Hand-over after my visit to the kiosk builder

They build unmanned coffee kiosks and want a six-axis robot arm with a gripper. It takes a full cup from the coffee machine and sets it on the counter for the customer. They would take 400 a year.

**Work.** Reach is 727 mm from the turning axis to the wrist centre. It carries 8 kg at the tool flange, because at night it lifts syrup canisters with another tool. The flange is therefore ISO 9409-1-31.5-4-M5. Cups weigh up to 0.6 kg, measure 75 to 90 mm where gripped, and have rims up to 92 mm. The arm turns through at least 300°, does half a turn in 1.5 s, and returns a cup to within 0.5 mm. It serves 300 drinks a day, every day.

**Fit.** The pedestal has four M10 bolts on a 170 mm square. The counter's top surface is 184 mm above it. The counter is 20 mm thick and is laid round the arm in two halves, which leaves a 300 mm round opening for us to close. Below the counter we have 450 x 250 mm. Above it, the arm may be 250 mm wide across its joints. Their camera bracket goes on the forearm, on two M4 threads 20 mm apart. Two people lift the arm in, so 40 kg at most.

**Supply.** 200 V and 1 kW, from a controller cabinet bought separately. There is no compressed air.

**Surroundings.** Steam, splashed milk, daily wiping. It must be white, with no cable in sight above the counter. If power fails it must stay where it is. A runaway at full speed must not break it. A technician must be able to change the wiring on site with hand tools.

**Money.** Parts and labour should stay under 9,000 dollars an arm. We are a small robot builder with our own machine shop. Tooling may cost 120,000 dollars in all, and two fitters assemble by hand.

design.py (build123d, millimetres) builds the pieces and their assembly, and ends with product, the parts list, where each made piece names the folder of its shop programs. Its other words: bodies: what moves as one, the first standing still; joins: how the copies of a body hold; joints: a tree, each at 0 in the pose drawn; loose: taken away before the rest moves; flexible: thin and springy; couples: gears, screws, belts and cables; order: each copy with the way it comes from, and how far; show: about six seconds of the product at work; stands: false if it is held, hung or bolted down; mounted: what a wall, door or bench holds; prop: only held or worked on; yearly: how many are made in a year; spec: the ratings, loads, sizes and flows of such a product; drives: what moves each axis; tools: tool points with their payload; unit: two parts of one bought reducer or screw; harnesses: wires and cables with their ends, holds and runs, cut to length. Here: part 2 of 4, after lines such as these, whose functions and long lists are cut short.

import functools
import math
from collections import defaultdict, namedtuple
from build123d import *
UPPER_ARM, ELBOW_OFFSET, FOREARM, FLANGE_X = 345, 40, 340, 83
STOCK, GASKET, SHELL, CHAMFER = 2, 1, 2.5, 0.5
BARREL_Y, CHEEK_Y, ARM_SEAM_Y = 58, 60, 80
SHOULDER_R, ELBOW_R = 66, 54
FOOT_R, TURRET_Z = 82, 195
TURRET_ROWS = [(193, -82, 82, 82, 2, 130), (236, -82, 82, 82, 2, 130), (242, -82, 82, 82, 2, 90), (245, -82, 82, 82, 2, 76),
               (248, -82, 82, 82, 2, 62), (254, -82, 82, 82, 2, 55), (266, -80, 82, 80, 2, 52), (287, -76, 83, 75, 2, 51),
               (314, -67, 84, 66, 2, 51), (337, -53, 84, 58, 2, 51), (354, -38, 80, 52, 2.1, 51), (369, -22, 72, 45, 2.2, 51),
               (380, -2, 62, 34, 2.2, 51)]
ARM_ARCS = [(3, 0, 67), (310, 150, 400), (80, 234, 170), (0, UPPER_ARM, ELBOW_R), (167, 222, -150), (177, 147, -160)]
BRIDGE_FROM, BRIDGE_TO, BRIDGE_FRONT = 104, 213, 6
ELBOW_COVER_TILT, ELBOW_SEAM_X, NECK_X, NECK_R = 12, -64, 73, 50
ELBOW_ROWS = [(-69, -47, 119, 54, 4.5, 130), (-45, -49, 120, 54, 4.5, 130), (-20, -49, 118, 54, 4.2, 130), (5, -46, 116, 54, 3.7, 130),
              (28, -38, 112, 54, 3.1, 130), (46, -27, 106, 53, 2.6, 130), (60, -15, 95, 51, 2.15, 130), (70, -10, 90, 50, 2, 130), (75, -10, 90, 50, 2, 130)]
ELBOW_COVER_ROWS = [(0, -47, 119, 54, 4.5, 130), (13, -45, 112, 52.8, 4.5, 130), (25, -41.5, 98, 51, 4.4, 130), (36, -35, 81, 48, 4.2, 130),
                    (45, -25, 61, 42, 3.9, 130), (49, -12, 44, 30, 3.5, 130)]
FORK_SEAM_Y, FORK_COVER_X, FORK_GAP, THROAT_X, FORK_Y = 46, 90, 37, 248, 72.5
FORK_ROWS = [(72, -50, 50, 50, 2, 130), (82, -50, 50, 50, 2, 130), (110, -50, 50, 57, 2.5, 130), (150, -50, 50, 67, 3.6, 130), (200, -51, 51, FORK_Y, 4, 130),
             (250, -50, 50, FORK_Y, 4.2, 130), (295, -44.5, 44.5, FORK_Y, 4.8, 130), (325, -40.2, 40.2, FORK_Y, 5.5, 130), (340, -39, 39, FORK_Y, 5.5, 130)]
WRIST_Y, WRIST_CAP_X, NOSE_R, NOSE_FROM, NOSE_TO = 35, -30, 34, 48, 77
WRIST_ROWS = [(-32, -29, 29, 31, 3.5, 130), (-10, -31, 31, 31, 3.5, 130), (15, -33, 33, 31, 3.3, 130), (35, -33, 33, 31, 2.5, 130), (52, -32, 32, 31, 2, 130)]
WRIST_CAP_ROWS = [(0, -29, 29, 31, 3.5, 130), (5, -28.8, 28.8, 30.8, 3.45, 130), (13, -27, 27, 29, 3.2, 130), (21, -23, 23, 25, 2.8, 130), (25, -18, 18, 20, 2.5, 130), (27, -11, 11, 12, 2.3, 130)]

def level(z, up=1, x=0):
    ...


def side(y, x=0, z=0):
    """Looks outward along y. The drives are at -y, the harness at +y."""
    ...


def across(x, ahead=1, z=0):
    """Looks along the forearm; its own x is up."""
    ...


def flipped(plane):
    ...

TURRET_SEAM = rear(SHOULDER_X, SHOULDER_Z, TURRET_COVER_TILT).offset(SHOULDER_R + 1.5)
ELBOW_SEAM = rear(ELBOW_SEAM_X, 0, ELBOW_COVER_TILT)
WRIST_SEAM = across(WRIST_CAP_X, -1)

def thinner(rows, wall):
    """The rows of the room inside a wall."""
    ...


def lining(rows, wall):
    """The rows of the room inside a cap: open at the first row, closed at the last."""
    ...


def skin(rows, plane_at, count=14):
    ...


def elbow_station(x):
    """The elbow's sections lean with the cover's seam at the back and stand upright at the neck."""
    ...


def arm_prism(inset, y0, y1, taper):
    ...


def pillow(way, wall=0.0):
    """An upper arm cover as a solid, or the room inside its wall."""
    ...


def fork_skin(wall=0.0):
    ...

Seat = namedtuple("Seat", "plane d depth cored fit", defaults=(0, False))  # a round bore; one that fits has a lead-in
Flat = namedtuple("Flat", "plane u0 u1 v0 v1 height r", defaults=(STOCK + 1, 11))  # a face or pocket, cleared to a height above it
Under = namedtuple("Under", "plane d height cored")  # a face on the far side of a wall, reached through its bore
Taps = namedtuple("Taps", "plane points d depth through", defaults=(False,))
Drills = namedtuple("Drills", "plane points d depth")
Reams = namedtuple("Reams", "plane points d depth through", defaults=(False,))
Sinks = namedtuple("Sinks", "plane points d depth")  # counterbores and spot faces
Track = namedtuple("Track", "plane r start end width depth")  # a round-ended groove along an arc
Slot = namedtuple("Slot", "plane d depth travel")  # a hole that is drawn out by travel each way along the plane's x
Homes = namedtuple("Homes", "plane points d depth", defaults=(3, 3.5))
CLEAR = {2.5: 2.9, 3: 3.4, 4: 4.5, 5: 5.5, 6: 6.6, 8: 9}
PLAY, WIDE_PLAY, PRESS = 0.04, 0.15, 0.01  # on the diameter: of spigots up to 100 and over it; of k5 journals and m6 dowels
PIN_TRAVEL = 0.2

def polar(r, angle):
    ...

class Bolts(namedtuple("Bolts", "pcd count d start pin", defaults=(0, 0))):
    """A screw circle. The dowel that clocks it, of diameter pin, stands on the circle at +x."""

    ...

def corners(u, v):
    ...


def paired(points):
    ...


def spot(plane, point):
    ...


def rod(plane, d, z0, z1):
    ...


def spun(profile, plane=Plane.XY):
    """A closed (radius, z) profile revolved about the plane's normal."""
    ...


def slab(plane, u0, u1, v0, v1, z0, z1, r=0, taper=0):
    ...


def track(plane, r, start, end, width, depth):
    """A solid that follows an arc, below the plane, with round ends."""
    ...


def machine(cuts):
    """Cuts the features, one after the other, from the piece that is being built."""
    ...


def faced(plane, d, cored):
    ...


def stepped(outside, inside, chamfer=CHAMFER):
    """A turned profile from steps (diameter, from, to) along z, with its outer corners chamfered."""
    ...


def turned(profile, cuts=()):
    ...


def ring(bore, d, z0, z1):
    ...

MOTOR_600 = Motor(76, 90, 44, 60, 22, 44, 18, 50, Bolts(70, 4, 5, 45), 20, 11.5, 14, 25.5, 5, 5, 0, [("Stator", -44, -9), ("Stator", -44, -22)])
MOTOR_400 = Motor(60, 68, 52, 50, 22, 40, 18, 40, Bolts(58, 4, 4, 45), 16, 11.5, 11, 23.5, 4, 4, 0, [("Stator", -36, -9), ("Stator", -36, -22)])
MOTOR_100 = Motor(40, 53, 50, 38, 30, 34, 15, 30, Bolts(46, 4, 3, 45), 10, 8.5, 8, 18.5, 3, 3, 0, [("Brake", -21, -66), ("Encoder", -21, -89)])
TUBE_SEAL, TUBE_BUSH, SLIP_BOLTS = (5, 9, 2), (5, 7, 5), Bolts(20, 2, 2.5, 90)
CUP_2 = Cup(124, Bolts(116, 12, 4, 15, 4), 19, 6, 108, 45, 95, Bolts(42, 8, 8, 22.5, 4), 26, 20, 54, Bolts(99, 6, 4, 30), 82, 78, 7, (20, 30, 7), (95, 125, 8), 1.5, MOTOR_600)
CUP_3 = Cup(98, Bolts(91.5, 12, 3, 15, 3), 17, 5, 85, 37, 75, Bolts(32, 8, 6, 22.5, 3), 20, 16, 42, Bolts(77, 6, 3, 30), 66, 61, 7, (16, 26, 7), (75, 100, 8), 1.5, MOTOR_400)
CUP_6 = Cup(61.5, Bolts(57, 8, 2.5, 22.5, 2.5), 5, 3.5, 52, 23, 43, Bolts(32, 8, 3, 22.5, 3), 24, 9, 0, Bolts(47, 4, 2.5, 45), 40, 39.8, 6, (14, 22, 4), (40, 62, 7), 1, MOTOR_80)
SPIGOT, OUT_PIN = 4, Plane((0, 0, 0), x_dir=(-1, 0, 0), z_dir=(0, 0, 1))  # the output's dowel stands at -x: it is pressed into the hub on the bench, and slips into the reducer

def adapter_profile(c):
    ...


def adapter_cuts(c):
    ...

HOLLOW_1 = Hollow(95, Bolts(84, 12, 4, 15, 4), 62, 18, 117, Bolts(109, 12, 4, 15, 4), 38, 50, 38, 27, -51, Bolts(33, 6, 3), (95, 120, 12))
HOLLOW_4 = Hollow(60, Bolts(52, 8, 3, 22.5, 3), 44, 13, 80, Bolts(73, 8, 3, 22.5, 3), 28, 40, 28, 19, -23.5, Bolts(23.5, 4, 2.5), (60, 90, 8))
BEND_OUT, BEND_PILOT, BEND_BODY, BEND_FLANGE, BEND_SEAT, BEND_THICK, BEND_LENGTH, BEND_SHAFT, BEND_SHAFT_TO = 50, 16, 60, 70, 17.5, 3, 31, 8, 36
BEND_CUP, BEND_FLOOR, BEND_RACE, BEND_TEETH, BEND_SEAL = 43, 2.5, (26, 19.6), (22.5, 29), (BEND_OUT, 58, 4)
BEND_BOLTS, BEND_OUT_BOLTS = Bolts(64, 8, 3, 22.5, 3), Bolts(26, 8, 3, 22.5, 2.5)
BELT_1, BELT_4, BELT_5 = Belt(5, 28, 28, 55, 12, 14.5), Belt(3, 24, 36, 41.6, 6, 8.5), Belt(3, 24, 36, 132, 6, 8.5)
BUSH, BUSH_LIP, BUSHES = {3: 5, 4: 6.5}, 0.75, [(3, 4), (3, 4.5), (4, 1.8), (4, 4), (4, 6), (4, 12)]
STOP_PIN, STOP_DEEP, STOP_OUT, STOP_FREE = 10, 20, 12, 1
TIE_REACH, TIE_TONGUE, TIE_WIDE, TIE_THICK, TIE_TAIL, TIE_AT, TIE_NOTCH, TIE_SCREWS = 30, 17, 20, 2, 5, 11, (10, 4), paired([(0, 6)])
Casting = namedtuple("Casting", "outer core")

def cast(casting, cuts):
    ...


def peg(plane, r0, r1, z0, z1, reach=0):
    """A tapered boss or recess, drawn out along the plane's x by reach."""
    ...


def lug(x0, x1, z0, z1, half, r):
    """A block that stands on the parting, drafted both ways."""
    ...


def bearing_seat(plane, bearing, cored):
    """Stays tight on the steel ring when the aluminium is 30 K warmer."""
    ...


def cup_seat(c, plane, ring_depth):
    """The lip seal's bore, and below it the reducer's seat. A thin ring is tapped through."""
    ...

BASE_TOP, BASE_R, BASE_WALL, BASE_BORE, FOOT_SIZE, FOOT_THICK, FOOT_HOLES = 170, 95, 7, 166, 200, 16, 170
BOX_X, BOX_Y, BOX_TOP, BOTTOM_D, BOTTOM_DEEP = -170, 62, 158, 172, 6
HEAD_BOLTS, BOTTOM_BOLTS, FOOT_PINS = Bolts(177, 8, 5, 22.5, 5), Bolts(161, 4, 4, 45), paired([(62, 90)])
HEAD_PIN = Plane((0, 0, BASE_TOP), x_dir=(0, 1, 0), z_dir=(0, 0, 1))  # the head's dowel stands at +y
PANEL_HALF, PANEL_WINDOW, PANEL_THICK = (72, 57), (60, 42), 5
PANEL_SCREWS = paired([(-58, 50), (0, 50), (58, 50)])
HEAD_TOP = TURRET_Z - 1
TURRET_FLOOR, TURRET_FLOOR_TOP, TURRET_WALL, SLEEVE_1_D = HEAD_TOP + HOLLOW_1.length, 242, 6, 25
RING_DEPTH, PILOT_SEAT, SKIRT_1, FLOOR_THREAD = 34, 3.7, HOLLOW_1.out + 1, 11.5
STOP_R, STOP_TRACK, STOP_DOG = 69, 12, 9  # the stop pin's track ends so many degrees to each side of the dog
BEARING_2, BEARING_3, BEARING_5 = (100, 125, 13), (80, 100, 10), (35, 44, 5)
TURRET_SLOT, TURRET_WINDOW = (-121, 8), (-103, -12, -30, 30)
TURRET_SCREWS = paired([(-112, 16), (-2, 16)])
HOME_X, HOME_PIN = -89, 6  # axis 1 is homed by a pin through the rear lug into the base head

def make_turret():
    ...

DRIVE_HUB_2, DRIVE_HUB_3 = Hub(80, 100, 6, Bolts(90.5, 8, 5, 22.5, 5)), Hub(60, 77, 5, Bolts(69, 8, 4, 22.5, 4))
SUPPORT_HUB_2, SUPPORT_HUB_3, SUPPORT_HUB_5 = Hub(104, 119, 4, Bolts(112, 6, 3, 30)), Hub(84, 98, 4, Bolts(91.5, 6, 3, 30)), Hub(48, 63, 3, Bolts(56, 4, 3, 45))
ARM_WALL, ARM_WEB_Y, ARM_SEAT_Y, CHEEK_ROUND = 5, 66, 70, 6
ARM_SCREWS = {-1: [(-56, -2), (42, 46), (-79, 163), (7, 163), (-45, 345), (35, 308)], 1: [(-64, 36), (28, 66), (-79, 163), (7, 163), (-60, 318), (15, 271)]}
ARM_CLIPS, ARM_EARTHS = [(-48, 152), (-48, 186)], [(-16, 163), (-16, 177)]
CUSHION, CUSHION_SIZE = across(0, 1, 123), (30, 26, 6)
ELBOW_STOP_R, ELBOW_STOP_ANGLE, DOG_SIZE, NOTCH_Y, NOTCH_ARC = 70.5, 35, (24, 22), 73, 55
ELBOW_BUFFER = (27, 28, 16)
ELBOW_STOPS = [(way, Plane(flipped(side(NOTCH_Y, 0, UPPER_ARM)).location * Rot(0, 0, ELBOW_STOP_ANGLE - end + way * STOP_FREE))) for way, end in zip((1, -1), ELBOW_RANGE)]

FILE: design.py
RATING_PLATE, RATING_SIZE = across(-89.5, -1, 160), (60, 52, 1)


def arm_points(way, points):
    return [(x, -way * z) for x, z in points]


def hub_seat(hub, plane, deep, web):
    cored = hub.body - 2 * STOCK
    pins = [hub.bolts.pin_seat(plane, web * (web < 8))] if hub.bolts.pin else []
    return [Seat(plane.offset(deep), hub.flange + 1, deep, cored), Seat(plane, hub.body, web + 0.5, cored, True), hub.bolts.taps(plane, web, True), *pins]


ARM_HUBS = [(-1, 0, DRIVE_HUB_2), (-1, UPPER_ARM, DRIVE_HUB_3), (1, 0, SUPPORT_HUB_2), (1, UPPER_ARM, SUPPORT_HUB_3)]
ARM_CUTS = [
    *(Flat(side(way * ARM_SEAM_Y, 0, 166), -100, 80, -243, 243) for way in (-1, 1)),
    *(cut for way, z, hub in ARM_HUBS for cut in hub_seat(hub, side(way * ARM_SEAT_Y, 0, z), ARM_SEAM_Y - ARM_SEAT_Y, ARM_SEAT_Y - CHEEK_Y)),
    *(Taps(side(way * ARM_SEAM_Y), arm_points(way, ARM_SCREWS[way]), 4, 9) for way in (-1, 1)),
    Taps(side(ARM_WEB_Y), arm_points(1, ARM_CLIPS), 3, ARM_WEB_Y - CHEEK_Y, True), Taps(side(ARM_WEB_Y), arm_points(1, ARM_EARTHS), 4, ARM_WEB_Y - CHEEK_Y, True)]
ARM_HOMES = [Homes(across(x + r + 0.5, 1, z), [(0, -ARM_SEAT_Y)]) for x, z, r in (ARM_ARCS[0], ARM_ARCS[3])]  # home: arm and forearm upright
VENT = Taps(RATING_PLATE, [(36, 0)], 4, 7, True)


def arm_gaps():
    """The room between the cheeks below and above the bridge, and the cove in its front."""
    return [slab(across(0), BRIDGE_FROM - 220, BRIDGE_FROM, -CHEEK_Y, CHEEK_Y, -130, 130, 26), slab(across(0), BRIDGE_TO, BRIDGE_TO + 240, -CHEEK_Y, CHEEK_Y, -130, 130, 26),
            rod(level(0, x=BRIDGE_FRONT + 70), 140, BRIDGE_FROM - 20, BRIDGE_TO + 20)]


def stop_notches(wall=0):
    """The dog's way, and the block's bed, which leaves it room to bulge."""
    half, deep, end = ELBOW_STOP_R - ELBOW_R + wall, ELBOW_BUFFER[2] + 1, DOG_SIZE[1] / 2 + ELBOW_BUFFER[1] + wall
    return [track(plane.offset(deep), ELBOW_STOP_R, *sorted((0, -way * NOTCH_ARC)), 2 * half + 1, deep + wall)
            .fuse(slab(plane, ELBOW_STOP_R - half, ELBOW_STOP_R + half + 1, *sorted((0, way * end)), -wall, deep, 1.5 + wall)).clean() for way, plane in ELBOW_STOPS]


def abutment():
    """It stands out of the cheek's inner face and front edge, and backs the whole of both blocks."""
    wide, long, deep = ELBOW_BUFFER
    back, front = ([plane.from_local_coords((ELBOW_STOP_R + out, way * (DOG_SIZE[1] / 2 + long - 2), deep)) for out in (-wide / 2 - 1, wide / 2 + 1.5)] for way, plane in ELBOW_STOPS)
    foot = [Vector(x, NOTCH_Y - deep, UPPER_ARM - 112) for x in (-8, 14)]
    return Solid.extrude(Face(Wire.make_polygon([*back, *foot, *front[::-1]])), (0, deep - 0.5, 0))


def arm_blank(grown=0):
    return arm_prism(-1.5 - grown, 0, -ARM_SEAM_Y - STOCK, 1.1).fuse(arm_prism(-1.5 - grown, 0, ARM_SEAM_Y + STOCK, 1.1))


@functools.cache
def arm_casting():
    top = ARM_SEAM_Y + STOCK
    with BuildPart() as outer:
        add(arm_blank())
        *gaps, cove = arm_gaps()
        add(gaps, mode=Mode.SUBTRACT)
        fillet([e for e in outer.edges(Select.LAST) if abs(e.tangent_at(0.3).X) < 0.99999 and min(gap.distance_to(e @ 0.5) for gap in gaps) < 0.01], CHEEK_ROUND)
        add(cove, mode=Mode.SUBTRACT)
        add(abutment())
    with BuildPart() as core:
        for way in (-1, 1):
            pocket = arm_prism(ARM_WALL, way * top, way * ARM_WEB_Y, 2)
            add(pocket.fillet(3, pocket.faces().sort_by(Axis((0, 0, 0), (0, way, 0)))[0].edges()))
            add([peg(side(way * top, x, z), 7.5, 6.5, ARM_WEB_Y - top - 1, 1) for x, z in ARM_SCREWS[way]], mode=Mode.SUBTRACT)
            add([peg(side(way * ARM_SEAT_Y, 0, z), r + 12, r + 4, -6, STOCK) for z, r in ((0, SHOULDER_R), (UPPER_ARM, ELBOW_R))], mode=Mode.SUBTRACT)
        add(stop_notches(ARM_WALL), mode=Mode.SUBTRACT)
        add(peg(Plane(side(ARM_WEB_Y, -69, 22).location * Rot(0, 0, -102)), 17, 16, -1, ARM_SEAM_Y - ARM_WEB_Y - 1.5, 52), mode=Mode.SUBTRACT)  # backs the edge that meets the shoulder's stop
        add(stop_notches())
        add([rod(side(way * CHEEK_Y, 0, z), hub.body - 2 * STOCK, 0, 14) for way, z, hub in ARM_HUBS])
        add(slab(Plane.XZ, -85, BRIDGE_FRONT - 6, BRIDGE_FROM + 8, BRIDGE_TO - 6, -CHEEK_Y, CHEEK_Y, 10))
        add(slab(Plane.XZ, -66, -6, BRIDGE_FROM + 14, BRIDGE_TO - 12, 0, ARM_WEB_Y + 1, 14))
        add(slab(RATING_PLATE, -31, 42, -RATING_SIZE[1] / 2 - 1, RATING_SIZE[1] / 2 + 1, 0, 4, 4.5))
        add(slab(CUSHION, -30, 30, -24, 24, -7, 1, 6), mode=Mode.SUBTRACT)
        add(slab(CUSHION, -26, 23, -17, 17, 0, 12, 4))
    return Casting(outer.part, core.part)


@functools.cache
def make_upper_arm():
    return cast(arm_casting(), [*ARM_CUTS, *ARM_HOMES, VENT])


ELBOW_WALL, NECK_WALL, ELBOW_RING = 5, 8, 23
ELBOW_SCREWS = paired([(-32, 41), (104, 41)])
ELBOW_POSTS = [*paired([(20.5, 24.5)]), (0, -32)]  # a straight driver reaches all three over the axis 3 motor
ELBOW_DOG = Plane(side(NOTCH_Y - 2.5, *polar(ELBOW_STOP_R, ELBOW_STOP_ANGLE)).location * Rot(0, 0, -ELBOW_STOP_ANGLE))
ELBOW_EARTH, ELBOW_EARTHS = ELBOW_SEAM.offset(-7), [(70, -41), (84, -41)]
ELBOW_TIE = Plane(ELBOW_EARTH.location * Pos(49, -41) * Rot(0, 0, 90))
NECK = across(NECK_X, 1, ELBOW_OFFSET)
# The lifting eye's boss takes an eye bolt DIN 580 M6, with its 20 collar and 13 shank
EYE_SEAT, EYE_COLLAR, EYE_THREAD = level(119, x=38), 20, 14.5
ELBOW_CUTS = [
    faced(NECK, 2 * NECK_R + 4, 38), Seat(NECK, HOLLOW_4.pilot, NECK_WALL + 3, 40, True), Under(NECK.offset(-NECK_WALL), 73, 3, HOLLOW_4.pilot),
    HOLLOW_4.fixed_bolts.drills(NECK, NECK_WALL), HOLLOW_4.fixed_bolts.pin_seat(NECK), Taps(NECK, ELBOW_POSTS, 4, NECK_WALL, True),
    Flat(ELBOW_SEAM, -62, 134, -68, 68), Taps(ELBOW_SEAM, ELBOW_SCREWS, 4, 9),
    Sinks(EYE_SEAT.offset(STOCK), [(0, 0)], EYE_COLLAR, STOCK), Taps(EYE_SEAT, [(0, 0)], 6, EYE_THREAD),
    Sinks(ELBOW_EARTH.offset(STOCK), ELBOW_EARTHS, 11, STOCK), Taps(ELBOW_EARTH, ELBOW_EARTHS, 4, 6), Taps(ELBOW_TIE, TIE_SCREWS, 3, 7),
    faced(side(-BARREL_Y), 2 * ELBOW_R + 5, 78), *cup_seat(CUP_3, side(-BARREL_Y), ELBOW_RING),
    Seat(side(NOTCH_Y), 2 * ELBOW_R + 5, NOTCH_Y - BARREL_Y, 70), bearing_seat(side(BARREL_Y), BEARING_3, 95)]
ELBOW_HOMES = [Homes(level(-ELBOW_R - 1, -1), [(0, -40)]), Homes(level(ELBOW_OFFSET - NECK_R - 0.5, -1, NECK_X - 4), [(0, 0)])]


@functools.cache
def elbow_casting():
    axis, end = side(1).offset(-1), BARREL_Y + STOCK
    with BuildPart() as outer:
        add(skin(ELBOW_ROWS, elbow_station))
        split(bisect_by=ELBOW_SEAM.offset(STOCK), keep=Keep.BOTTOM)
        add(spun([(0, -end), (ELBOW_R, -end), (ELBOW_R + 1.2, 0), (ELBOW_R, end), (0, end)], axis))
        add([lug(28, 48, 90, 120, 22, 5), peg(EYE_SEAT, 8.5, 8, -5, STOCK), lug(-32, -8, 104, 124, 22, 7)])  # lifting eye boss and bracket pad
        add(slab(ELBOW_DOG, *(way * (size / 2 + 0.5) for size in DOG_SIZE for way in (-1, 1)), -30, 0, 5, 1.1))
    with BuildPart() as core:
        add(skin(thinner(ELBOW_ROWS, ELBOW_WALL), elbow_station))
        split(bisect_by=ELBOW_SEAM.offset(STOCK), keep=Keep.BOTTOM)
        split(bisect_by=NECK.offset(0.5 - NECK_WALL), keep=Keep.BOTTOM)
        add(rod(NECK, 72, -NECK_WALL - 1.5, 0), mode=Mode.SUBTRACT)
        add([rod(axis, 2 * ELBOW_R - 2, -end, ELBOW_RING - BARREL_Y), rod(axis, 2 * ELBOW_R - 2, 43, end)], mode=Mode.SUBTRACT)
        add([peg(spot(ELBOW_SEAM, p), 6, 7, -16, STOCK + 1) for p in ELBOW_SCREWS], mode=Mode.SUBTRACT)
        add([peg(Plane(spot(ELBOW_EARTH, p).location * Rot(0, 0, -90)), 5.8, 5, -11, STOCK, 12) for p in ELBOW_EARTHS], mode=Mode.SUBTRACT)
        add([peg(ELBOW_DOG, 17, 24, -29, -15), slab(ELBOW_TIE, -14, 5.5, -11.5, 11.5, -11, 0, 4)], mode=Mode.SUBTRACT)
        add(peg(EYE_SEAT, 5, 7, -EYE_THREAD - 6, 0), mode=Mode.SUBTRACT)  # the eye bolt's thread is blind
        add([rod(axis, CUP_3.body - 2 * STOCK, -end, 0), rod(axis, 95, ELBOW_RING - BARREL_Y, end), rod(NECK, 40, -12, STOCK)])
    return Casting(outer.part, core.part)


@functools.cache
def make_elbow_housing():
    return cast(elbow_casting(), ELBOW_CUTS + ELBOW_HOMES)


FORK_FROM, FORK_WALL, FORK_SEAT_Y, SLEEVE_4_D, SKIRT_4 = NECK_X + 1, 4.5, 42.5, 17, 86
FORK_BULKHEAD, FORK_CHEEK = NECK_X + HOLLOW_4.length, 7
FORK_FLOOR, BEND_FACE = FORK_GAP + FORK_CHEEK, side(-FORK_SEAT_Y, FOREARM)
MOTOR_5_X = FOREARM - BELT_5.centres
MOTOR_5_SCREWS = corners(10, 27)
FORK_SCREWS = [(97, 0), *paired([(226, 40.5), (315, 32.5)])]
FORK_CLIP, CHEEK_CLIP, FORK_EARTH = (150, -5, -9), (280, FORK_FLOOR, 8), (262, FORK_FLOOR, -26)
FORK_PADS, FORK_PAD_PITCH = [(111, 59), (295, FORK_Y + 2.5)], 20
FORK_CUTS = [
    *(Flat(side(way * FORK_SEAM_Y), FORK_COVER_X, FOREARM + 50, -62, 62, 8) for way in (1, -1)),
    *(Taps(side(way * FORK_SEAM_Y), FORK_SCREWS[1:], 3, 5.5) for way in (-1, 1)), *(Taps(side(way * FORK_SEAM_Y), FORK_SCREWS[:1], 3, 7.5, True) for way in (-1, 1)),
    Seat(side(-FORK_SEAM_Y, FOREARM), BEND_FLANGE, FORK_SEAM_Y - FORK_SEAT_Y, BEND_SEAL[1] - 2 * STOCK, True), Seat(BEND_FACE, BEND_SEAL[1], FORK_CHEEK - 1, BEND_SEAL[1] - 2 * STOCK, True),
    BEND_BOLTS.taps(BEND_FACE, FORK_SEAT_Y - FORK_GAP, True), BEND_BOLTS.pin_seat(BEND_FACE, FORK_SEAT_Y - FORK_GAP),
    *hub_seat(SUPPORT_HUB_5, side(FORK_SEAT_Y, FOREARM), FORK_SEAM_Y - FORK_SEAT_Y, FORK_SEAT_Y - FORK_GAP),
    Flat(side(-FORK_SEAT_Y, MOTOR_5_X), -26, 26, -34, 34, 3, 6.5), Taps(side(-FORK_SEAT_Y, MOTOR_5_X), MOTOR_5_SCREWS, 3, FORK_SEAT_Y - FORK_GAP, True),
    *(Taps(side(1, x, z).offset(y - 1), [(0, 0)], d, FORK_CHEEK, True) for d, (x, y, z) in ((3, FORK_CLIP), (3, CHEEK_CLIP), (4, FORK_EARTH))),
    faced(across(FORK_FROM, -1), 2 * NECK_R + 4, 80), Seat(across(FORK_FROM, -1), SKIRT_4, FORK_BULKHEAD - FORK_FROM - 3, 82), faced(across(FORK_BULKHEAD, -1), SKIRT_4, 13),
    Seat(across(FORK_FROM, -1), HOLLOW_4.seal[1], HOLLOW_4.seal[2] + 0.5, SKIRT_4, True), Seat(across(FORK_BULKHEAD, -1), HOLLOW_4.out_pilot, PILOT_SEAT, 13, True),
    Seat(across(FORK_BULKHEAD + PILOT_SEAT, -1), SLEEVE_4_D, 5.5, 13, True), HOLLOW_4.out_bolts.taps(across(FORK_BULKHEAD, -1), NECK_WALL, True),
    HOLLOW_4.out_bolts.pin_seat(across(FORK_BULKHEAD, -1))]
FORK_HOMES = [Homes(level(-NECK_R - 0.5, -1, FORK_COVER_X - 4), [(0, 0)]), Homes(level(FORK_ROWS[-1][2], x=FOREARM), [(0, FORK_GAP + 4)])]


def throat(wall=0):
    return slab(Plane.XY, THROAT_X - wall, FOREARM + 100, -FORK_GAP - wall, FORK_GAP + wall, -80, 80, 14)


@functools.cache
def fork_casting(fettling=0.0):
    top = FORK_SEAM_Y + STOCK
    with BuildPart() as outer:
        add(fork_skin(-fettling))
        add(lug(76, 88, 44, 55, 8, 4))  # zero mark
        add([throat(), *(slab(side(way * top), FORK_COVER_X + STOCK, 400, -70, 70, 0, 30) for way in (-1, 1))], mode=Mode.SUBTRACT)
    with BuildPart() as core:
        add(fork_skin(FORK_WALL + fettling))
        add(slab(Plane.XY, FORK_BULKHEAD + NECK_WALL, 400, -top, top, -70, 70), mode=Mode.INTERSECT)
        add(throat(FORK_CHEEK), mode=Mode.SUBTRACT)
        web = side(-FORK_FLOOR, MOTOR_5_X)
        add(slab(web, -32, 60, -60, 60, -FORK_CHEEK, 0) - slab(web, -23, 23, -21.5, 21.5, -10, 1, 4), mode=Mode.SUBTRACT)
        x, y, z = FORK_CLIP
        add(slab(Plane.XY, x - 8, x + 8, y - FORK_CHEEK, y, -60, z + 4.5, 2), mode=Mode.SUBTRACT)
        add([peg(side(way * top, *p), 5.5, 6, FORK_GAP + 1 - top, 1) for way in (-1, 1) for p in FORK_SCREWS[1:]], mode=Mode.SUBTRACT)
        add(peg(BEND_FACE, BEND_FLANGE / 2 + 6, BEND_FLANGE / 2 + 4, 0, 2.5), mode=Mode.SUBTRACT)
        add([rod(side(-FORK_GAP, FOREARM), BEND_SEAL[1] - 2 * STOCK, 0, 10), rod(side(FORK_GAP, FOREARM), SUPPORT_HUB_5.body - 2 * STOCK, 0, 10)])
        add([rod(across(0), SKIRT_4 - 2 * STOCK, FORK_FROM - STOCK, FORK_BULKHEAD - STOCK), rod(across(0), 13, FORK_FROM, FORK_BULKHEAD + 10)])
    return Casting(outer.part, core.part)


@functools.cache
def make_forearm_fork():
    return cast(fork_casting(), FORK_CUTS + FORK_HOMES)


FORK_COVER, FORK_COVER_HIGH, FORK_COVER_SEAT, FORK_COVER_STOCK = side(-FORK_SEAM_Y - GASKET), 26, 3.5, 3
FORK_COVER_CUTS = [
    Flat(flipped(FORK_COVER), FORK_COVER_X - 12, FOREARM + 50, -60, 60), Seat(flipped(spot(FORK_COVER, (FOREARM, 0))), BEND_FLANGE + 1, 2.5, BEND_BODY),  # clears the reducer's screws
    Reams(FORK_COVER.offset(FORK_COVER_SEAT), FORK_SCREWS, BUSH[3], FORK_COVER_SEAT, True),
    Sinks(FORK_COVER.offset(FORK_COVER_HIGH), FORK_SCREWS, BUSH[3] + 2 * BUSH_LIP + 0.5, FORK_COVER_HIGH - FORK_COVER_SEAT),
    *(Taps(side(-y, x), paired([(0, FORK_PAD_PITCH / 2)]), 4, 4.5) for x, y in FORK_PADS)]


@functools.cache
def fork_cover_casting():
    pads = [Plane((x, -y, -FORK_PAD_PITCH / 2), x_dir=(0, 0, 1), z_dir=(0, -1, 0)) for x, y in FORK_PADS]
    with BuildPart() as outer:
        add(fork_skin())
        add(slab(FORK_COVER, FORK_COVER_X + 0.6, 420, -80, 80, 0, 30, taper=2), mode=Mode.INTERSECT)
        extrude(outer.faces().sort_by(Axis.Y)[-1], amount=FORK_COVER_STOCK)
        add([peg(pad, 8.7, 6, -6, 0, FORK_PAD_PITCH) for pad in pads])
    with BuildPart() as core:
        add(fork_skin(3.9))
        add(slab(FORK_COVER, 103, 420, -80, 80, 0, 30, taper=3), mode=Mode.INTERSECT)
        extrude(core.faces().sort_by(Axis.Y)[-1], amount=FORK_COVER_STOCK)
        add([peg(spot(FORK_COVER, p), 5.5, 7, -FORK_COVER_STOCK - 1, FORK_COVER_HIGH + 3) for p in FORK_SCREWS[1:]], mode=Mode.SUBTRACT)
        add([peg(pad, 3, 6.5, -9.5, 0, FORK_PAD_PITCH) for pad in pads], mode=Mode.SUBTRACT)  # the pads' threads are blind
    return Casting(outer.part, core.part)


def make_forearm_cover():
    return cast(fork_cover_casting(), FORK_COVER_CUTS)


BEND_Y, WRIST_ROOM_Y, ROLL_X = FORK_SEAT_Y - BEND_SEAT, (-20.5, 22), 68
BEND_WALL, BEND_SINK = BEND_Y + WRIST_ROOM_Y[0], 1.5
# On the cable side, from outside in: a lip seal, a sealed bearing, and, 0.5 clear of it, the cable sleeve's flange
HUB_SEAL, SLEEVE_5_SEAT, SLEEVE_5_FLANGE = (BEARING_5[0], 47, 4), 41, 2.5
BEARING_5_Y = WRIST_Y - HUB_SEAL[2] - BEARING_5[2]
WRIST_SCREWS = corners(20, 21.5)
NOSE = across(NOSE_TO)

WRIST_CUTS = [
    faced(side(-WRIST_Y), 64, 0), Seat(side(-WRIST_Y), BEND_OUT + 1, WRIST_Y - BEND_Y), Seat(side(-BEND_Y), BEND_PILOT, BEND_WALL + 1, 0, True), BEND_OUT_BOLTS.drills(side(-BEND_Y), BEND_WALL),
    faced(side(WRIST_Y), 64, 35), Seat(side(WRIST_Y), HUB_SEAL[1], HUB_SEAL[2], 36, True), bearing_seat(side(WRIST_Y - HUB_SEAL[2]), BEARING_5, 36),
    Seat(side(BEARING_5_Y), SLEEVE_5_SEAT, SLEEVE_5_FLANGE, 36, True), BEND_OUT_BOLTS.sinks(flipped(side(WRIST_ROOM_Y[0])), BEND_SINK),
    faced(NOSE, 2 * NOSE_R + 4, 44), Seat(NOSE, CUP_6.lip[1], NOSE_TO - ROLL_X + CUP_6.seat, 46, True), Seat(across(ROLL_X - CUP_6.seat), CUP_6.body, 28, 46, True),
    CUP_6.bolts.taps(across(ROLL_X - CUP_6.seat), 7.5), CUP_6.bolts.pin_seat(across(ROLL_X - CUP_6.seat)), BEND_OUT_BOLTS.pin_seat(side(-BEND_Y), BEND_WALL),
    Flat(WRIST_SEAM, -42, 42, -42, 42), Taps(WRIST_SEAM, WRIST_SCREWS, 3, 6)]
WRIST_HOMES = [Homes(level(33), [(0, 0)]), Homes(Plane(Rot(50, 0, 0)).offset(NOSE_R - 0.5), [(NOSE_FROM - 2.5, 0)])]  # the second pairs with the tool flange's pin hole


@functools.cache
def wrist_casting():
    with BuildPart() as outer:
        add(skin(WRIST_ROWS, across, 8))
        add(spun([(0, NOSE_FROM), (NOSE_R - 4, NOSE_FROM), (NOSE_R, NOSE_FROM + 3), (NOSE_R, NOSE_TO - 3), (NOSE_R - 1.5, NOSE_TO + STOCK), (0, NOSE_TO + STOCK)], across(0)))
        add(lug(NOSE_FROM + 4, NOSE_TO - 4, -NOSE_R - 2.5, 5 - NOSE_R, 8, 2))  # zero mark
        add([peg(side(way * WRIST_Y), 29.2, 28.3, -22, STOCK) for way in (-1, 1)])
    with BuildPart() as core:
        add(skin(thinner(WRIST_ROWS, 4), across, 8))
        add(slab(Plane.XY, -40, 33, *WRIST_ROOM_Y, -40, 40), mode=Mode.INTERSECT)
        add([peg(spot(WRIST_SEAM, p), 4.5, 5, -12, STOCK + 1) for p in WRIST_SCREWS], mode=Mode.SUBTRACT)
        add(peg(WRIST_HOMES[0].plane, 4, 7, -7.5, 0), mode=Mode.SUBTRACT)
        add([rod(across(0), 46, 32, NOSE_TO + STOCK), rod(side(WRIST_Y), 36, -16, STOCK)])
    return Casting(outer.part, core.part)


@functools.cache
def make_wrist_body():
    return cast(wrist_casting(), WRIST_CUTS + WRIST_HOMES)


# ---------------------------------------------------------------- moulded covers
# Each is its outer body with the screw recesses, less the room inside with its bosses, less the screw holes.
Cover = namedtuple("Cover", "outer room holes")
ARM_COVER_SEAT, COVER_SEAT = 11, 3
KNOCKOUT = level(43.5, x=76)  # a blind boss on the elbow cover's crown, for a user's gland


def shelled(outer, room, rim, screws, d, seat, centre=None):
    """With a centre, the recesses are notches that open away from it."""
    r, holes = d + 0.8, []
    for u, v in screws:
        at = Plane(spot(rim, (u, v)).location * Rot(0, 0, math.degrees(math.atan2(v - centre[1], u - centre[0])) if centre else 0))
        reach = 20 if centre else 0
        outer = outer.cut(peg(at, r, r + 1.2, seat, seat + 45, reach))
        room = room.cut(peg(at, r + 2, r + 3.2, seat - SHELL if seat > 5 else -2, seat + 45, reach))
        if seat > 5:
            room = room.cut(peg(at, BUSH[d] / 2 + 1.9, BUSH[d] / 2 + 2.2, -2, seat - 1))
        holes.append(peg(at, BUSH[d] / 2 + seat / 110, BUSH[d] / 2, 0, seat))
    return Cover(outer, room.solids().sort_by(SortBy.VOLUME)[-1], holes)


def moulded(cover):
    with BuildPart() as piece:
        add(cover.outer)
        add([cover.room, *cover.holes], mode=Mode.SUBTRACT, clean=False)
    return piece.part


def arm_cover(way):
    return shelled(pillow(way), pillow(way, SHELL), side(way * (ARM_SEAM_Y + GASKET)), arm_points(way, ARM_SCREWS[way]), 4, ARM_COVER_SEAT)


def elbow_cover():
    outer = skin(ELBOW_COVER_ROWS, level, 10) + peg(KNOCKOUT, 7.5, 6, -12, 0)
    room = skin(lining(ELBOW_COVER_ROWS, SHELL), level, 10) + peg(KNOCKOUT, 5.3, 3.8, -16, -SHELL)
    return shelled(outer, room, Plane.XY, ELBOW_SCREWS, 4, COVER_SEAT, (36, 0))


def wrist_cap():
    return shelled(skin(WRIST_CAP_ROWS, level, 8), skin(lining(WRIST_CAP_ROWS, 2), level, 8), Plane.XY, WRIST_SCREWS, 3, COVER_SEAT, (0, 0))


def turret_cover():
    station = lambda z: Plane(TURRET_SEAM.offset(GASKET).location.inverse() * level(z).location)
    low, high = TURRET_SLOT[0] + 0.4, TURRET_SLOT[1] - 0.4
    outer = skin(TURRET_ROWS, station, 30) & slab(Plane.XY, low, high, -90, 90, 0, 50, taper=1.5)
    room = skin(thinner(TURRET_ROWS, SHELL), station, 30) & slab(Plane.XY, low + SHELL, high - SHELL, -90, 90, -1, 50, taper=1.5)
    return shelled(outer.solid(), room.solid(), Plane.XY, TURRET_SCREWS, 4, COVER_SEAT, (-57, 0))


def make_drive_side_cover():
    return moulded(arm_cover(-1))


def make_cable_side_cover():
    return moulded(arm_cover(1))


def make_elbow_cover():
    return moulded(elbow_cover())


def make_wrist_cap():
    return moulded(wrist_cap())


def make_turret_cover():
    return moulded(turret_cover())


RING_Z, HEAD_DECK, HEAD_GRIP, HEAD_SINK = 184, HEAD_TOP - 42, 21, 5.5
# The hardened stop pin of axis 1 stands in a shoe between two greased buffers; the turret's foot keeps them in their pocket.
# A buffer gives 61 mm and takes 290 J, with 11 kN on the pin at the end.
POCKET_R, BUFFER_SIZE, BUFFER_ROOM, SHOE_HIGH, BUFFER_FROM = 68, (15, 30, 175), (20, 34.5), 34, 20
BUFFER_R = POCKET_R + 2
BUFFER_ARC = math.degrees(BUFFER_SIZE[2] / BUFFER_R)
POCKET_ARC = BUFFER_FROM + BUFFER_ARC - 2
MOTOR_1_POSTS, POST_1, POST_4 = paired([(-28, 46), (0, 46)]), (5, 30, 7, 8), (4, 35, 6, 7)  # standoffs: thread, length, stud, across flats
HEAD_PROFILE = stepped([(BASE_BORE - WIDE_PLAY, HEAD_DECK, BASE_TOP), (2 * BASE_R, BASE_TOP, RING_Z), (2 * FOOT_R, RING_Z, HEAD_TOP)], [(HOLLOW_1.pilot, HEAD_DECK, HEAD_TOP)])
HEAD_CUTS = [HOLLOW_1.fixed_bolts.drills(level(HEAD_TOP), HEAD_GRIP), HOLLOW_1.fixed_bolts.pin_seat(level(HEAD_TOP)),
             Track(level(HEAD_TOP), POCKET_R, 180 - POCKET_ARC, 180 + POCKET_ARC, *BUFFER_ROOM), Reams(level(RING_Z), [(HOME_X, 0)], HOME_PIN, 9),
             HEAD_BOLTS.drills(level(RING_Z), RING_Z - BASE_TOP), HEAD_BOLTS.sinks(level(RING_Z), HEAD_SINK),
             HOLLOW_1.fixed_bolts.sinks(level(HEAD_DECK, -1), HEAD_TOP - HEAD_DECK - HEAD_GRIP, 1), Taps(level(HEAD_DECK, -1), MOTOR_1_POSTS, 5, 9), HEAD_BOLTS.pin_hole(flipped(HEAD_PIN))]
SHOE_PIN = level(SHOE_HIGH, x=-STOP_R)
SHOE_CUTS = [Reams(SHOE_PIN, [(0, 0)], STOP_PIN - 0.02, STOP_DEEP)]
HUB_SEAT, HUB_FLOOR, GREASE_PLUG = ARM_SEAT_Y - BARREL_Y, 8, 6
HUB_SPIGOT, HUB_GROOVE, HUB_GLAND, HUB_CORD = 6, (-4.2, -2), 1.25, 1.5  # the O-ring that keeps the grease in


def glanded(points, c):
    """The same profile with the O-ring's groove in its spigot."""
    (z0, z1), spigot, root = HUB_GROOVE, (c.out_bore - PLAY) / 2, c.out_bore / 2 - HUB_GLAND
    return [*points[:2], (spigot, z0), (root, z0), (root, z1), (spigot, z1), *points[2:]]


def drive_hub_profile(hub, c):
    top, room = HUB_SEAT + hub.thick, hub.body - 10
    return glanded(stepped([(c.out_bore - PLAY, -HUB_SPIGOT, 0), (hub.body - PLAY, 0, HUB_SEAT), (hub.flange, HUB_SEAT, top)], [(0, -HUB_SPIGOT, HUB_FLOOR), (room, HUB_FLOOR, top)]), c)


def drive_hub_cuts(hub, c):
    top, floor = level(HUB_SEAT + hub.thick), level(HUB_FLOOR)
    return [hub.bolts.drills(top, hub.thick), hub.bolts.pin_slot(top, hub.thick + 0.5, PLAY), c.out_bolts.drills(floor, HUB_FLOOR), c.out_bolts.pin_seat(OUT_PIN.offset(HUB_FLOOR), HUB_FLOOR),
            Taps(floor, [(0, 0)], GREASE_PLUG, HUB_FLOOR + HUB_SPIGOT, True)]


def support_hub_profile(hub, bearing, seat, bore, fit=PRESS):
    """The reducer sets the joint's place along its axis, so the shoulder stays 0.5 off this bearing."""
    journal, _, width = bearing
    return stepped([(journal + fit, -width, 0.5), (journal + 3, 0.5, 2), (hub.body - (WIDE_PLAY if hub.body > 100 else PLAY), 2, seat),
                    (hub.flange, seat, seat + hub.thick)], [(bore, -width, seat + hub.thick)])


def support_hub_cuts(hub, seat):
    return [hub.bolts.drills(level(seat + hub.thick), hub.thick)]


SUPPORT_2, SUPPORT_3 = (SUPPORT_HUB_2, BEARING_2, HUB_SEAT, 94), (SUPPORT_HUB_3, BEARING_3, HUB_SEAT, 75)
# The wrist hub's journal carries seal and bearing. It is a g6 slide fit: it goes in by hand, with no load on the balls, and lets the bearing float
SUPPORT_5 = (SUPPORT_HUB_5, (*BEARING_5[:2], WRIST_Y - BEARING_5_Y), FORK_SEAT_Y - WRIST_Y, 28, -PLAY / 2)

# A cable guide is a cup over the motor of axis 2 or 3. It stands still in the turning hub, on two standoffs that go into the adapter.
# The harness rises inside it, comes through its window, and is tied on its lid, whose brim keeps the coil off the hub's screws.
Guide = namedtuple("Guide", "d lid deep motor post")
GUIDE_2, GUIDE_3 = Guide(SUPPORT_2[3] - 2, 116, 40, MOTOR_600, (5, 85, 12, 8)), Guide(SUPPORT_3[3] - 2, 78, 35, MOTOR_400, (4, 90, 12, 6))
GUIDE_WALL, GUIDE_LID, GUIDE_TIE = 1.25, 3, 3


def guide_profile(g):
    return stepped([(g.d, -g.deep, 0), (g.lid, 0, GUIDE_LID)], [(g.d - 2 * GUIDE_WALL, -g.deep, 0), (0, 0, GUIDE_LID)])


def guide_cuts(g):
    top = level(GUIDE_LID)
    return [Flat(level(-0.5), GUIDE_WALL + 0.5 - g.d / 2, -8, -8, 8, GUIDE_LID + 0.5, 6.5), Drills(top, g.motor.bolts.points[::2], CLEAR[g.post[0]], GUIDE_LID),
            Drills(top, paired([(GUIDE_TIE, 6)]), 4.5, GUIDE_LID)]


# The reducers trap the collars of the long sleeves
SLEEVE_1_PROFILE = stepped([(SLEEVE_1_D + 1, -113, -1.4), (SLEEVE_1_D + 5, -1.4, 0), (SLEEVE_1_D + 0.08, 0, 7)], [(22, -113, 7)], 0.4)
SLEEVE_4_PROFILE = stepped([(SLEEVE_4_D + 1, -73, -1.4), (SLEEVE_4_D + 5, -1.4, 0), (SLEEVE_4_D + 0.08, 0, 5)], [(14, -73, 5)], 0.4)
# The wrist's sleeve turns with the wrist. The harness lies still in it, leaves by the notch in its end, is tied through the hole, and coils round it in the fork's cheek
SLEEVE_5_D, SLEEVE_5_BORE, SLEEVE_5_LENGTH, SLEEVE_5_NOTCH = 18, 14, 37, 7
SLEEVE_5_PROFILE = stepped([(SLEEVE_5_SEAT + 0.08, -SLEEVE_5_FLANGE, -0.5), (SLEEVE_5_D, -0.5, SLEEVE_5_LENGTH)], [(SLEEVE_5_BORE, -SLEEVE_5_FLANGE, SLEEVE_5_LENGTH)], 1)
SLEEVE_5_CUTS = [Flat(level(SLEEVE_5_LENGTH - SLEEVE_5_NOTCH), -4.5, 4.5, 0, SLEEVE_5_D, SLEEVE_5_NOTCH, 4.2), Drills(across(SLEEVE_5_D / 2, 1, SLEEVE_5_LENGTH - 8), [(0, 0)], 4.5, 4)]

# Tool flange to ISO 9409-1-31.5-4-M5: its 40 pilot stands 6 out of the nose, and its 20 recess is free for 6 above the socket
TOOL_THICK, TOOL_D, TOOL_BORE, TOOL_RECESS, TOOL_BOLTS, TOOL_PIN = FLANGE_X - ROLL_X, 40, 20, 6, Bolts(31.5, 4, 5, 45), 5
SOCKET_COLLAR, SOCKET_D, SOCKET_LENGTH, PLUG_D, PLUG_IN = 3, 10, 9, 7, 7
SOCKET_TOP, SLACK_D, SLACK_FLOOR = TOOL_THICK - TOOL_RECESS, 18, -5  # the leads' slack lies in a chamber behind the socket
TUBE_D, TUBE_WALL, TUBE_LENGTH, TUBE_DOG, TOOL_SINK = 5, 0.5, 93.5, 3, 3.5
TOOL_PROFILE = glanded(stepped([(CUP_6.out_bore - PLAY, -CUP_6.out_thick, 0), (TOOL_D - PLAY / 2, 0, TOOL_THICK)],
                               [(TUBE_D + 0.03, -CUP_6.out_thick, SLACK_FLOOR), (SLACK_D, SLACK_FLOOR, SOCKET_TOP - SOCKET_COLLAR),
                                (TOOL_BORE, SOCKET_TOP - SOCKET_COLLAR, TOOL_THICK)]), CUP_6)
TOOL_CUTS = [TOOL_BOLTS.taps(level(TOOL_THICK), TOOL_THICK, True), Reams(level(TOOL_THICK), [(TOOL_BOLTS.pcd / 2, 0)], TOOL_PIN, 7),
             CUP_6.out_bolts.drills(level(TOOL_THICK), TOOL_THICK), CUP_6.out_bolts.sinks(level(TOOL_THICK), TOOL_SINK, 0.3), CUP_6.out_bolts.pin_seat(flipped(OUT_PIN))]


def make_base_head():
    return turned(HEAD_PROFILE, HEAD_CUTS)


def bowed(r, wide, high, start, arc):
    with BuildPart() as piece:
        with BuildSketch(Plane(Rot(0, 0, start) * Plane.XZ.location)), Locations((r, high / 2)):
            Rectangle(wide, high)
        revolve(axis=Axis.Z, revolution_arc=arc)
    return piece.part


def make_stop_shoe():
    with BuildPart() as piece:
        add(bowed(POCKET_R, BUFFER_ROOM[0] - 0.6, SHOE_HIGH, 180 - BUFFER_FROM, 2 * BUFFER_FROM))
        fillet(piece.edges().filter_by(Axis.Z), 2)
        machine(SHOE_CUTS)
    return piece.part


def make_stop_buffer():
    """A straight bar, bent as it lies in its pocket."""
    return bowed(BUFFER_R, *BUFFER_SIZE[:2], 0, BUFFER_ARC)


def make_buffer_block(size):
    """It is squeezed along y."""
    with BuildPart() as piece:
        Box(*size, align=(Align.CENTER, Align.CENTER, Align.MIN))
    return piece.part


def make_stop_cushion():
    with BuildPart() as piece:
        with BuildSketch():
            RectangleRounded(*CUSHION_SIZE[:2], 3)
        extrude(amount=CUSHION_SIZE[2])
    return piece.part


def make_shoulder_adapter():
    return turned(adapter_profile(CUP_2), adapter_cuts(CUP_2))


def make_elbow_adapter():
    return turned(adapter_profile(CUP_3), adapter_cuts(CUP_3))


def make_wrist_adapter():
    return turned(adapter_profile(CUP_6), adapter_cuts(CUP_6))


def make_shoulder_drive_hub():
    return turned(drive_hub_profile(DRIVE_HUB_2, CUP_2), drive_hub_cuts(DRIVE_HUB_2, CUP_2))


def make_elbow_drive_hub():
    return turned(drive_hub_profile(DRIVE_HUB_3, CUP_3), drive_hub_cuts(DRIVE_HUB_3, CUP_3))


def make_shoulder_support_hub():
    return turned(support_hub_profile(*SUPPORT_2), support_hub_cuts(SUPPORT_HUB_2, HUB_SEAT))


def make_elbow_support_hub():
    return turned(support_hub_profile(*SUPPORT_3), support_hub_cuts(SUPPORT_HUB_3, HUB_SEAT))


def make_wrist_support_hub():
    return turned(support_hub_profile(*SUPPORT_5), support_hub_cuts(SUPPORT_HUB_5, SUPPORT_5[2]))


def make_shoulder_cable_guide():
    return turned(guide_profile(GUIDE_2), guide_cuts(GUIDE_2))


def make_elbow_cable_guide():
    return turned(guide_profile(GUIDE_3), guide_cuts(GUIDE_3))


def make_tool_flange():
    return turned(TOOL_PROFILE, TOOL_CUTS)


def make_turret_sleeve():
    return turned(SLEEVE_1_PROFILE)


def make_forearm_sleeve():
    return turned(SLEEVE_4_PROFILE)


def make_wrist_sleeve():
    return turned(SLEEVE_5_PROFILE, SLEEVE_5_CUTS)


# The gripper's four wires cross axis 6 in a slip ring behind its motor, turn with the tube, and end in a sealed socket in the flange
SLIP_D, SLIP_LENGTH, SLIP_EAR, SLIP_DRUM, SLIP_SPIGOT = 12.5, 14, 1.5, (7, 4, 10), 3
SLIP_TAGS = Plane((0, SLIP_D / 2, 11), x_dir=(1, 0, 0), z_dir=(0, 1, 0))
TUBE_CUTS = [Flat(across(0, 1, -TUBE_LENGTH), TUBE_DOG - 9, TUBE_DOG, -9, 9, TUBE_D / 2, 4.2)]


def make_slip_ring_stator():
    with BuildPart() as piece:
        with BuildSketch():
            SlotCenterToCenter(SLIP_BOLTS.pcd, 7, rotation=90)
        extrude(amount=SLIP_EAR)
        add(rod(Plane.XY, SLIP_D, 0, SLIP_LENGTH))
        d, z0, z1 = SLIP_DRUM
        add([rod(Plane.XY, TUBE_D + 0.6, 0, z0), rod(Plane.XY, d + PLAY, z0 - PLAY, z1 + PLAY)], mode=Mode.SUBTRACT)
        machine([SLIP_BOLTS.drills(level(SLIP_EAR), SLIP_EAR)])
    return piece.part


def make_slip_ring_rotor():
    """Its spigot slips into the tube, whose halved end drives its half-round dog."""
    spigot, root = TUBE_D - 2 * TUBE_WALL - WIDE_PLAY, SLIP_DRUM[1]
    with BuildPart() as piece:
        add(rod(Plane.XY, TUBE_D, root - TUBE_DOG, root))
        split(bisect_by=across(PLAY))
        add(spun(stepped([(spigot, -SLIP_SPIGOT, root), SLIP_DRUM], [(0, -SLIP_SPIGOT, SLIP_DRUM[2])], 0.3)))
    return piece.part


def make_tube_bush():
    bore, d, length = TUBE_BUSH
    return turned(stepped([(d + PLAY, 0, length)], [(bore + 0.08, 0, length)], 0.3))


def make_tool_socket():
    return turned(stepped([(SOCKET_D, -SOCKET_LENGTH, -SOCKET_COLLAR), (TOOL_BORE + PLAY, -SOCKET_COLLAR, 0)], [(0, -SOCKET_LENGTH, -PLUG_IN), (PLUG_D + PLAY, -PLUG_IN, 0)], 0.3))


def make_flange_tube():
    return turned(ring(TUBE_D - 2 * TUBE_WALL, TUBE_D, -TUBE_LENGTH, 0), TUBE_CUTS)


RING_D, RING_THICK = 320, 2
GASKET_SHEET, GASKET_TAB = 1.5, 18  # self-adhesive closed-cell foam, stuck to the casting; the covers' bushes stop it at a third less
Plate = namedtuple("Plate", "outline thick motor slots screw window")
PLATE_1 = Plate([(-72, -53), (8, -53), (38, -30), (38, 30), (8, 53), (-72, 53)], 5, MOTOR_600, [(-x - BELT_1.centres, y) for x, y in MOTOR_1_POSTS], 5, (-BELT_1.centres, 34))
PLATE_4 = Plate([(-51, -39), (-30, -39), (21, -20), (21, 20), (-16, 31.5), (-33, 31.5), (-33, -22), (-51, -22)], 3, MOTOR_100, [(u - BELT_4.centres, v) for u, v in ELBOW_POSTS], 4, (-BELT_4.centres, 26))
PLATE_5 = Plate([(-22, -33), (22, -33), (22, 33), (-22, 33)], 3, MOTOR_100, MOTOR_5_SCREWS, 3, None)
TENSION_SLOT = 2.5


def motor_plate_cuts(p):
    return [p.motor.bolts.taps(level(p.thick), p.thick, True)]


def motor_plate(p):
    """The motor at the origin, its reducer toward -x. The slots tension the belt."""
    with BuildPart() as piece:
        with BuildSketch() as flat:
            Polygon(*p.outline, align=None)
            fillet(flat.vertices(), 5)
            Circle(p.motor.pilot / 2 + 0.15, mode=Mode.SUBTRACT)
            with Locations(*p.slots):
                SlotCenterToCenter(TENSION_SLOT, CLEAR[p.screw], mode=Mode.SUBTRACT)
            if p.window:
                with Locations((p.window[0] - 5, 0)):
                    SlotCenterToCenter(10, p.window[1], mode=Mode.SUBTRACT)
        extrude(amount=p.thick)
        machine(motor_plate_cuts(p))
    return piece.part


def make_base_motor_plate():
    return motor_plate(PLATE_1)


def make_elbow_motor_plate():
    return motor_plate(PLATE_4)


def make_fork_motor_plate():
    return motor_plate(PLATE_5)


# The socket's cut-out and screws are those of a size 16 B heavy-duty bulkhead housing
INLET_V, INLET_CUTOUT, INLET_SCREWS = -20, (82, 35), corners(51.5, 16)
BOARD_V, BOARD_SIZE, BOARD_HOLES, BOARD_POST = 21, (96, 38, 1.6), corners(44, 15), (3, 8, 3, 5.5)
PANEL_EARTHS = [(-54.5, 14), (-54.5, 32)]
PANEL_CUTS = [Taps(level(PANEL_THICK), [*((u, v + INLET_V) for u, v in INLET_SCREWS), *PANEL_EARTHS], 4, PANEL_THICK, True),
              Taps(level(PANEL_THICK), [(u + 4, v + BOARD_V) for u, v in BOARD_HOLES], 3, PANEL_THICK, True), Reams(level(PANEL_THICK), PANEL_SCREWS, BUSH[4], PANEL_THICK, True)]
BOTTOM_THICK = 2
BOTTOM_CUTS = [Reams(level(BOTTOM_THICK), BOTTOM_BOLTS.points, BUSH[4], BOTTOM_THICK, True)]


def panel(thick, window, at, cuts):
    with BuildPart() as piece:
        with BuildSketch():
            RectangleRounded(2 * PANEL_HALF[0], 2 * PANEL_HALF[1], 6)
            with Locations(at):
                RectangleRounded(*window, 2, mode=Mode.SUBTRACT)
        extrude(amount=thick)
        machine(cuts)
    return piece.part


def make_connector_plate():
    return panel(PANEL_THICK, INLET_CUTOUT, (0, INLET_V), PANEL_CUTS)


def make_connector_gasket():
    return panel(GASKET_SHEET, [2 * half for half in PANEL_WINDOW], (0, 0), [Drills(level(GASKET_SHEET), PANEL_SCREWS, BUSH[4] + 2 * BUSH_LIP, GASKET_SHEET)])


def make_bottom_plate():
    return turned(ring(0, BOTTOM_D, 0, BOTTOM_THICK), BOTTOM_CUTS)


def make_bottom_gasket():
    return turned(ring(149, BOTTOM_D, 0, GASKET_SHEET), [Drills(level(GASKET_SHEET), BOTTOM_BOLTS.points, BUSH[4] + 2 * BUSH_LIP, GASKET_SHEET)])


def make_counter_ring_half():
    with BuildPart() as piece:
        with BuildSketch():
            Circle(RING_D / 2)
            Circle(FOOT_R + 0.5, mode=Mode.SUBTRACT)
            with Locations((HOME_X, 0), (-HOME_X, 0)):
                Circle(HOME_PIN / 2 + 0.5, mode=Mode.SUBTRACT)  # for the homing pin, under the turret's lugs
            split(bisect_by=Plane.XZ.offset(0.1))
        extrude(amount=RING_THICK)
    return piece.part


def make_rating_plate():
    with BuildPart() as piece:
        with BuildSketch():
            RectangleRounded(*RATING_SIZE[:2], 4)
        extrude(amount=RATING_SIZE[2])
    return piece.part


def make_tie_bracket():
    """Its two screws stand across the origin; the tongue hangs down, with a notch on each side for the cable tie."""
    with BuildPart() as piece:
        with BuildSketch(Plane.XZ) as bent:
            Polygon((-TIE_TAIL, 0), (TIE_REACH, 0), (TIE_REACH, -TIE_TONGUE), (TIE_REACH + TIE_THICK, -TIE_TONGUE), (TIE_REACH + TIE_THICK, TIE_THICK), (-TIE_TAIL, TIE_THICK), align=None)
            fillet(bent.vertices().sort_by_distance((TIE_REACH + TIE_THICK, TIE_THICK))[0], 2 * TIE_THICK)
            fillet(bent.vertices().sort_by_distance((TIE_REACH, 0))[0], TIE_THICK)
        extrude(amount=TIE_WIDE / 2, both=True)
        with Locations(*TIE_SCREWS):
            Hole(CLEAR[3] / 2)
        with BuildSketch(Plane.YZ.offset(TIE_REACH)):
            with Locations((TIE_WIDE / 2, -TIE_AT), (-TIE_WIDE / 2, -TIE_AT)):
                SlotOverall(*TIE_NOTCH)
        extrude(amount=TIE_THICK, mode=Mode.SUBTRACT)
    return piece.part


def gasket(link, seam, screws, d, apart=()):
    """Has the outline of the link's machined face in that seam, with a tab over each screw boss that stands apart from the rim."""
    land = max((f for f in link.faces().filter_by(seam) if abs(seam.to_local_coords(f.center()).Z) < 0.01), key=lambda f: f.area)
    with BuildPart() as piece:
        extrude(seam.to_local_coords(land), amount=GASKET_SHEET, dir=(0, 0, 1))
        for boss in apart:
            add(rod(spot(Plane.XY, boss), GASKET_TAB, 0, GASKET_SHEET))
        with Locations(*screws):
            Hole(BUSH[d] / 2 + BUSH_LIP)
    return piece.part


def make_turret_gasket():
    return gasket(make_turret(), TURRET_SEAM, TURRET_SCREWS, 4)


def make_drive_side_gasket():
    bosses = arm_points(-1, ARM_SCREWS[-1])
    return gasket(make_upper_arm(), side(-ARM_SEAM_Y), bosses, 4, apart=[(x, z) for x, z in bosses if z == UPPER_ARM])


def make_cable_side_gasket():
    return gasket(make_upper_arm(), side(ARM_SEAM_Y), arm_points(1, ARM_SCREWS[1]), 4)


def make_elbow_gasket():
    return gasket(make_elbow_housing(), ELBOW_SEAM, ELBOW_SCREWS, 4)


def make_forearm_gasket():
    return gasket(make_forearm_fork(), side(-FORK_SEAM_Y), FORK_SCREWS, 3)


def make_wrist_gasket():
    return gasket(make_wrist_body(), WRIST_SEAM, WRIST_SCREWS, 3)


def encoder_nets(axis):
    return ["+5V", "GND", f"SD{axis}+", f"SD{axis}-", "VBAT", "SCREEN"]


BOARD_PLUGS = {"J1": (-28, -11, ["+5V_IN", "GND", *(net for axis in range(1, 7) for net in encoder_nets(axis)[2:4]), "SCREEN", "SCREEN"]),
               "J2": (-8, -11, encoder_nets(1)), "J3": (20, -11, [net for axis in range(2, 7) for net in encoder_nets(axis)])}


def make_encoder_board():
    with BuildPart() as piece:
        with BuildSketch():
            Rectangle(*BOARD_SIZE[:2])
            with Locations(*BOARD_HOLES):
                Circle(1.6, mode=Mode.SUBTRACT)
            with Locations((17.24, 2.5), (-29.25, 14.5)):
                Circle(1.32, mode=Mode.SUBTRACT)  # pegs of the Keystone 2460 cell holder
        extrude(amount=BOARD_SIZE[2])
    return piece.part


INLET_FLANGE, INLET_BACK, INLET_PITCH, INLET_EARTH = 4, 9, (5.6, 4.2), -37


def make_inlet_socket():
    with BuildPart() as piece:
        add([slab(Plane.XY, -56.5, 56.5, -21.5, 21.5, 0, INLET_FLANGE, 5), slab(Plane.XY, -46.5, 46.5, -21.5, 21.5, INLET_FLANGE, 29, 5),
             slab(Plane.XY, -40, 40, -17, 17, -INLET_BACK, 0, 2)])
        add(slab(Plane.XY, -43, 43, -18, 18, 14, 29, 3) - slab(Plane.XY, -36, 36, -14, 14, 14, 29, 2), mode=Mode.SUBTRACT)
        with Locations(level(29)), GridLocations(*INLET_PITCH, 12, 6):
            Box(2, 2, 8, mode=Mode.SUBTRACT)
        add([rod(side(way * 21, u, 18), 6, 0, 5) for way in (-1, 1) for u in (-24, 24)])  # latch pins
        machine([Drills(level(INLET_FLANGE), INLET_SCREWS, CLEAR[4], INLET_FLANGE)])
    return piece.part


# ---------------------------------------------------------------- gripper, along x from the wrist centre
GRIP_FROM, GRIP_TO, GRIP_Y, GRIP_Z, FRAME_Z, FRAME_LIP, FRAME_SINK = 90, 150, 30, 18, 27, 4.5, 3
GRIP_SCREWS, GRIP_SINK = [(104, 0), (120, 0)], 4.5
GRIP_PLAY = 0.1  # the body slides in by hand, and its screws then draw the frame's cheeks onto it
FRAME_GAP = GRIP_Z + GRIP_PLAY / 2
CUP_X, FINGER_R, FINGER_THICK, FINGER_HIGH, FINGER_TIP = 238, 43.5, 6, 25, 331
FINGER_FROM, FINGER_Y, FINGER_ROOT, FINGER_SINK, FINGER_SCREWS = 163, 13, 8, 3, [(170, 0), (182, 0)]
BAND_THICK, BAND_ANGLE, BANDS = 1.5, 12, (218, 254, 314)
JAW_X, JAW_Z, JAW_TONGUE, PINION_D = 128, 6, 5.5, 7
JAW_RANGE = (-7, 27)  # shut, the bands close on 70; open, the fingertips stand 97 apart and pass the cup's rim

FRAME_CUTS = [
    Flat(across(GRIP_FROM), -FRAME_GAP, FRAME_GAP, -GRIP_Y - 14, GRIP_Y + 14, GRIP_TO - GRIP_FROM), TOOL_BOLTS.sinks(across(GRIP_FROM), FRAME_SINK, 1.5),
    Seat(across(FLANGE_X - FRAME_LIP, -1), TOOL_D, FRAME_LIP, 0, True), Drills(across(FLANGE_X, -1), [(0, 0)], 12, GRIP_FROM - FLANGE_X),
    TOOL_BOLTS.drills(across(FLANGE_X, -1), GRIP_FROM - FLANGE_X), Slot(across(FLANGE_X, -1, TOOL_BOLTS.pcd / 2), TOOL_PIN + PLAY, GRIP_FROM - FLANGE_X + 0.5, PIN_TRAVEL),
    *(cut for up in (1, -1) for cut in (Drills(level(up * FRAME_Z, up), GRIP_SCREWS, CLEAR[4], FRAME_Z - FRAME_GAP), Sinks(level(up * FRAME_Z, up), GRIP_SCREWS, 7.5, GRIP_SINK)))]
GRIP_TAPS = [Taps(level(up * GRIP_Z, up), GRIP_SCREWS, 4, 7) for up in (1, -1)]
JAW_TAPS = [Taps(side(-FINGER_Y), FINGER_SCREWS, 4, JAW_TONGUE, True)]
FINGER_FACE = side(-FINGER_Y - FINGER_ROOT)
FINGER_CUTS = [Drills(FINGER_FACE, FINGER_SCREWS, CLEAR[4], FINGER_ROOT), Sinks(FINGER_FACE, FINGER_SCREWS, 7.5, FINGER_SINK)]


def make_gripper_frame():
    with BuildPart() as piece:
        add(slab(Plane.XY, FLANGE_X - FRAME_LIP, GRIP_TO, -GRIP_Y, GRIP_Y, -FRAME_Z, FRAME_Z))
        machine(FRAME_CUTS)
        chamfer(piece.edges().filter_by(Axis.Y).group_by(Axis.X)[-1].sort_by(Axis.Z)[1:3], CHAMFER)  # lead-in for the body
    return piece.part
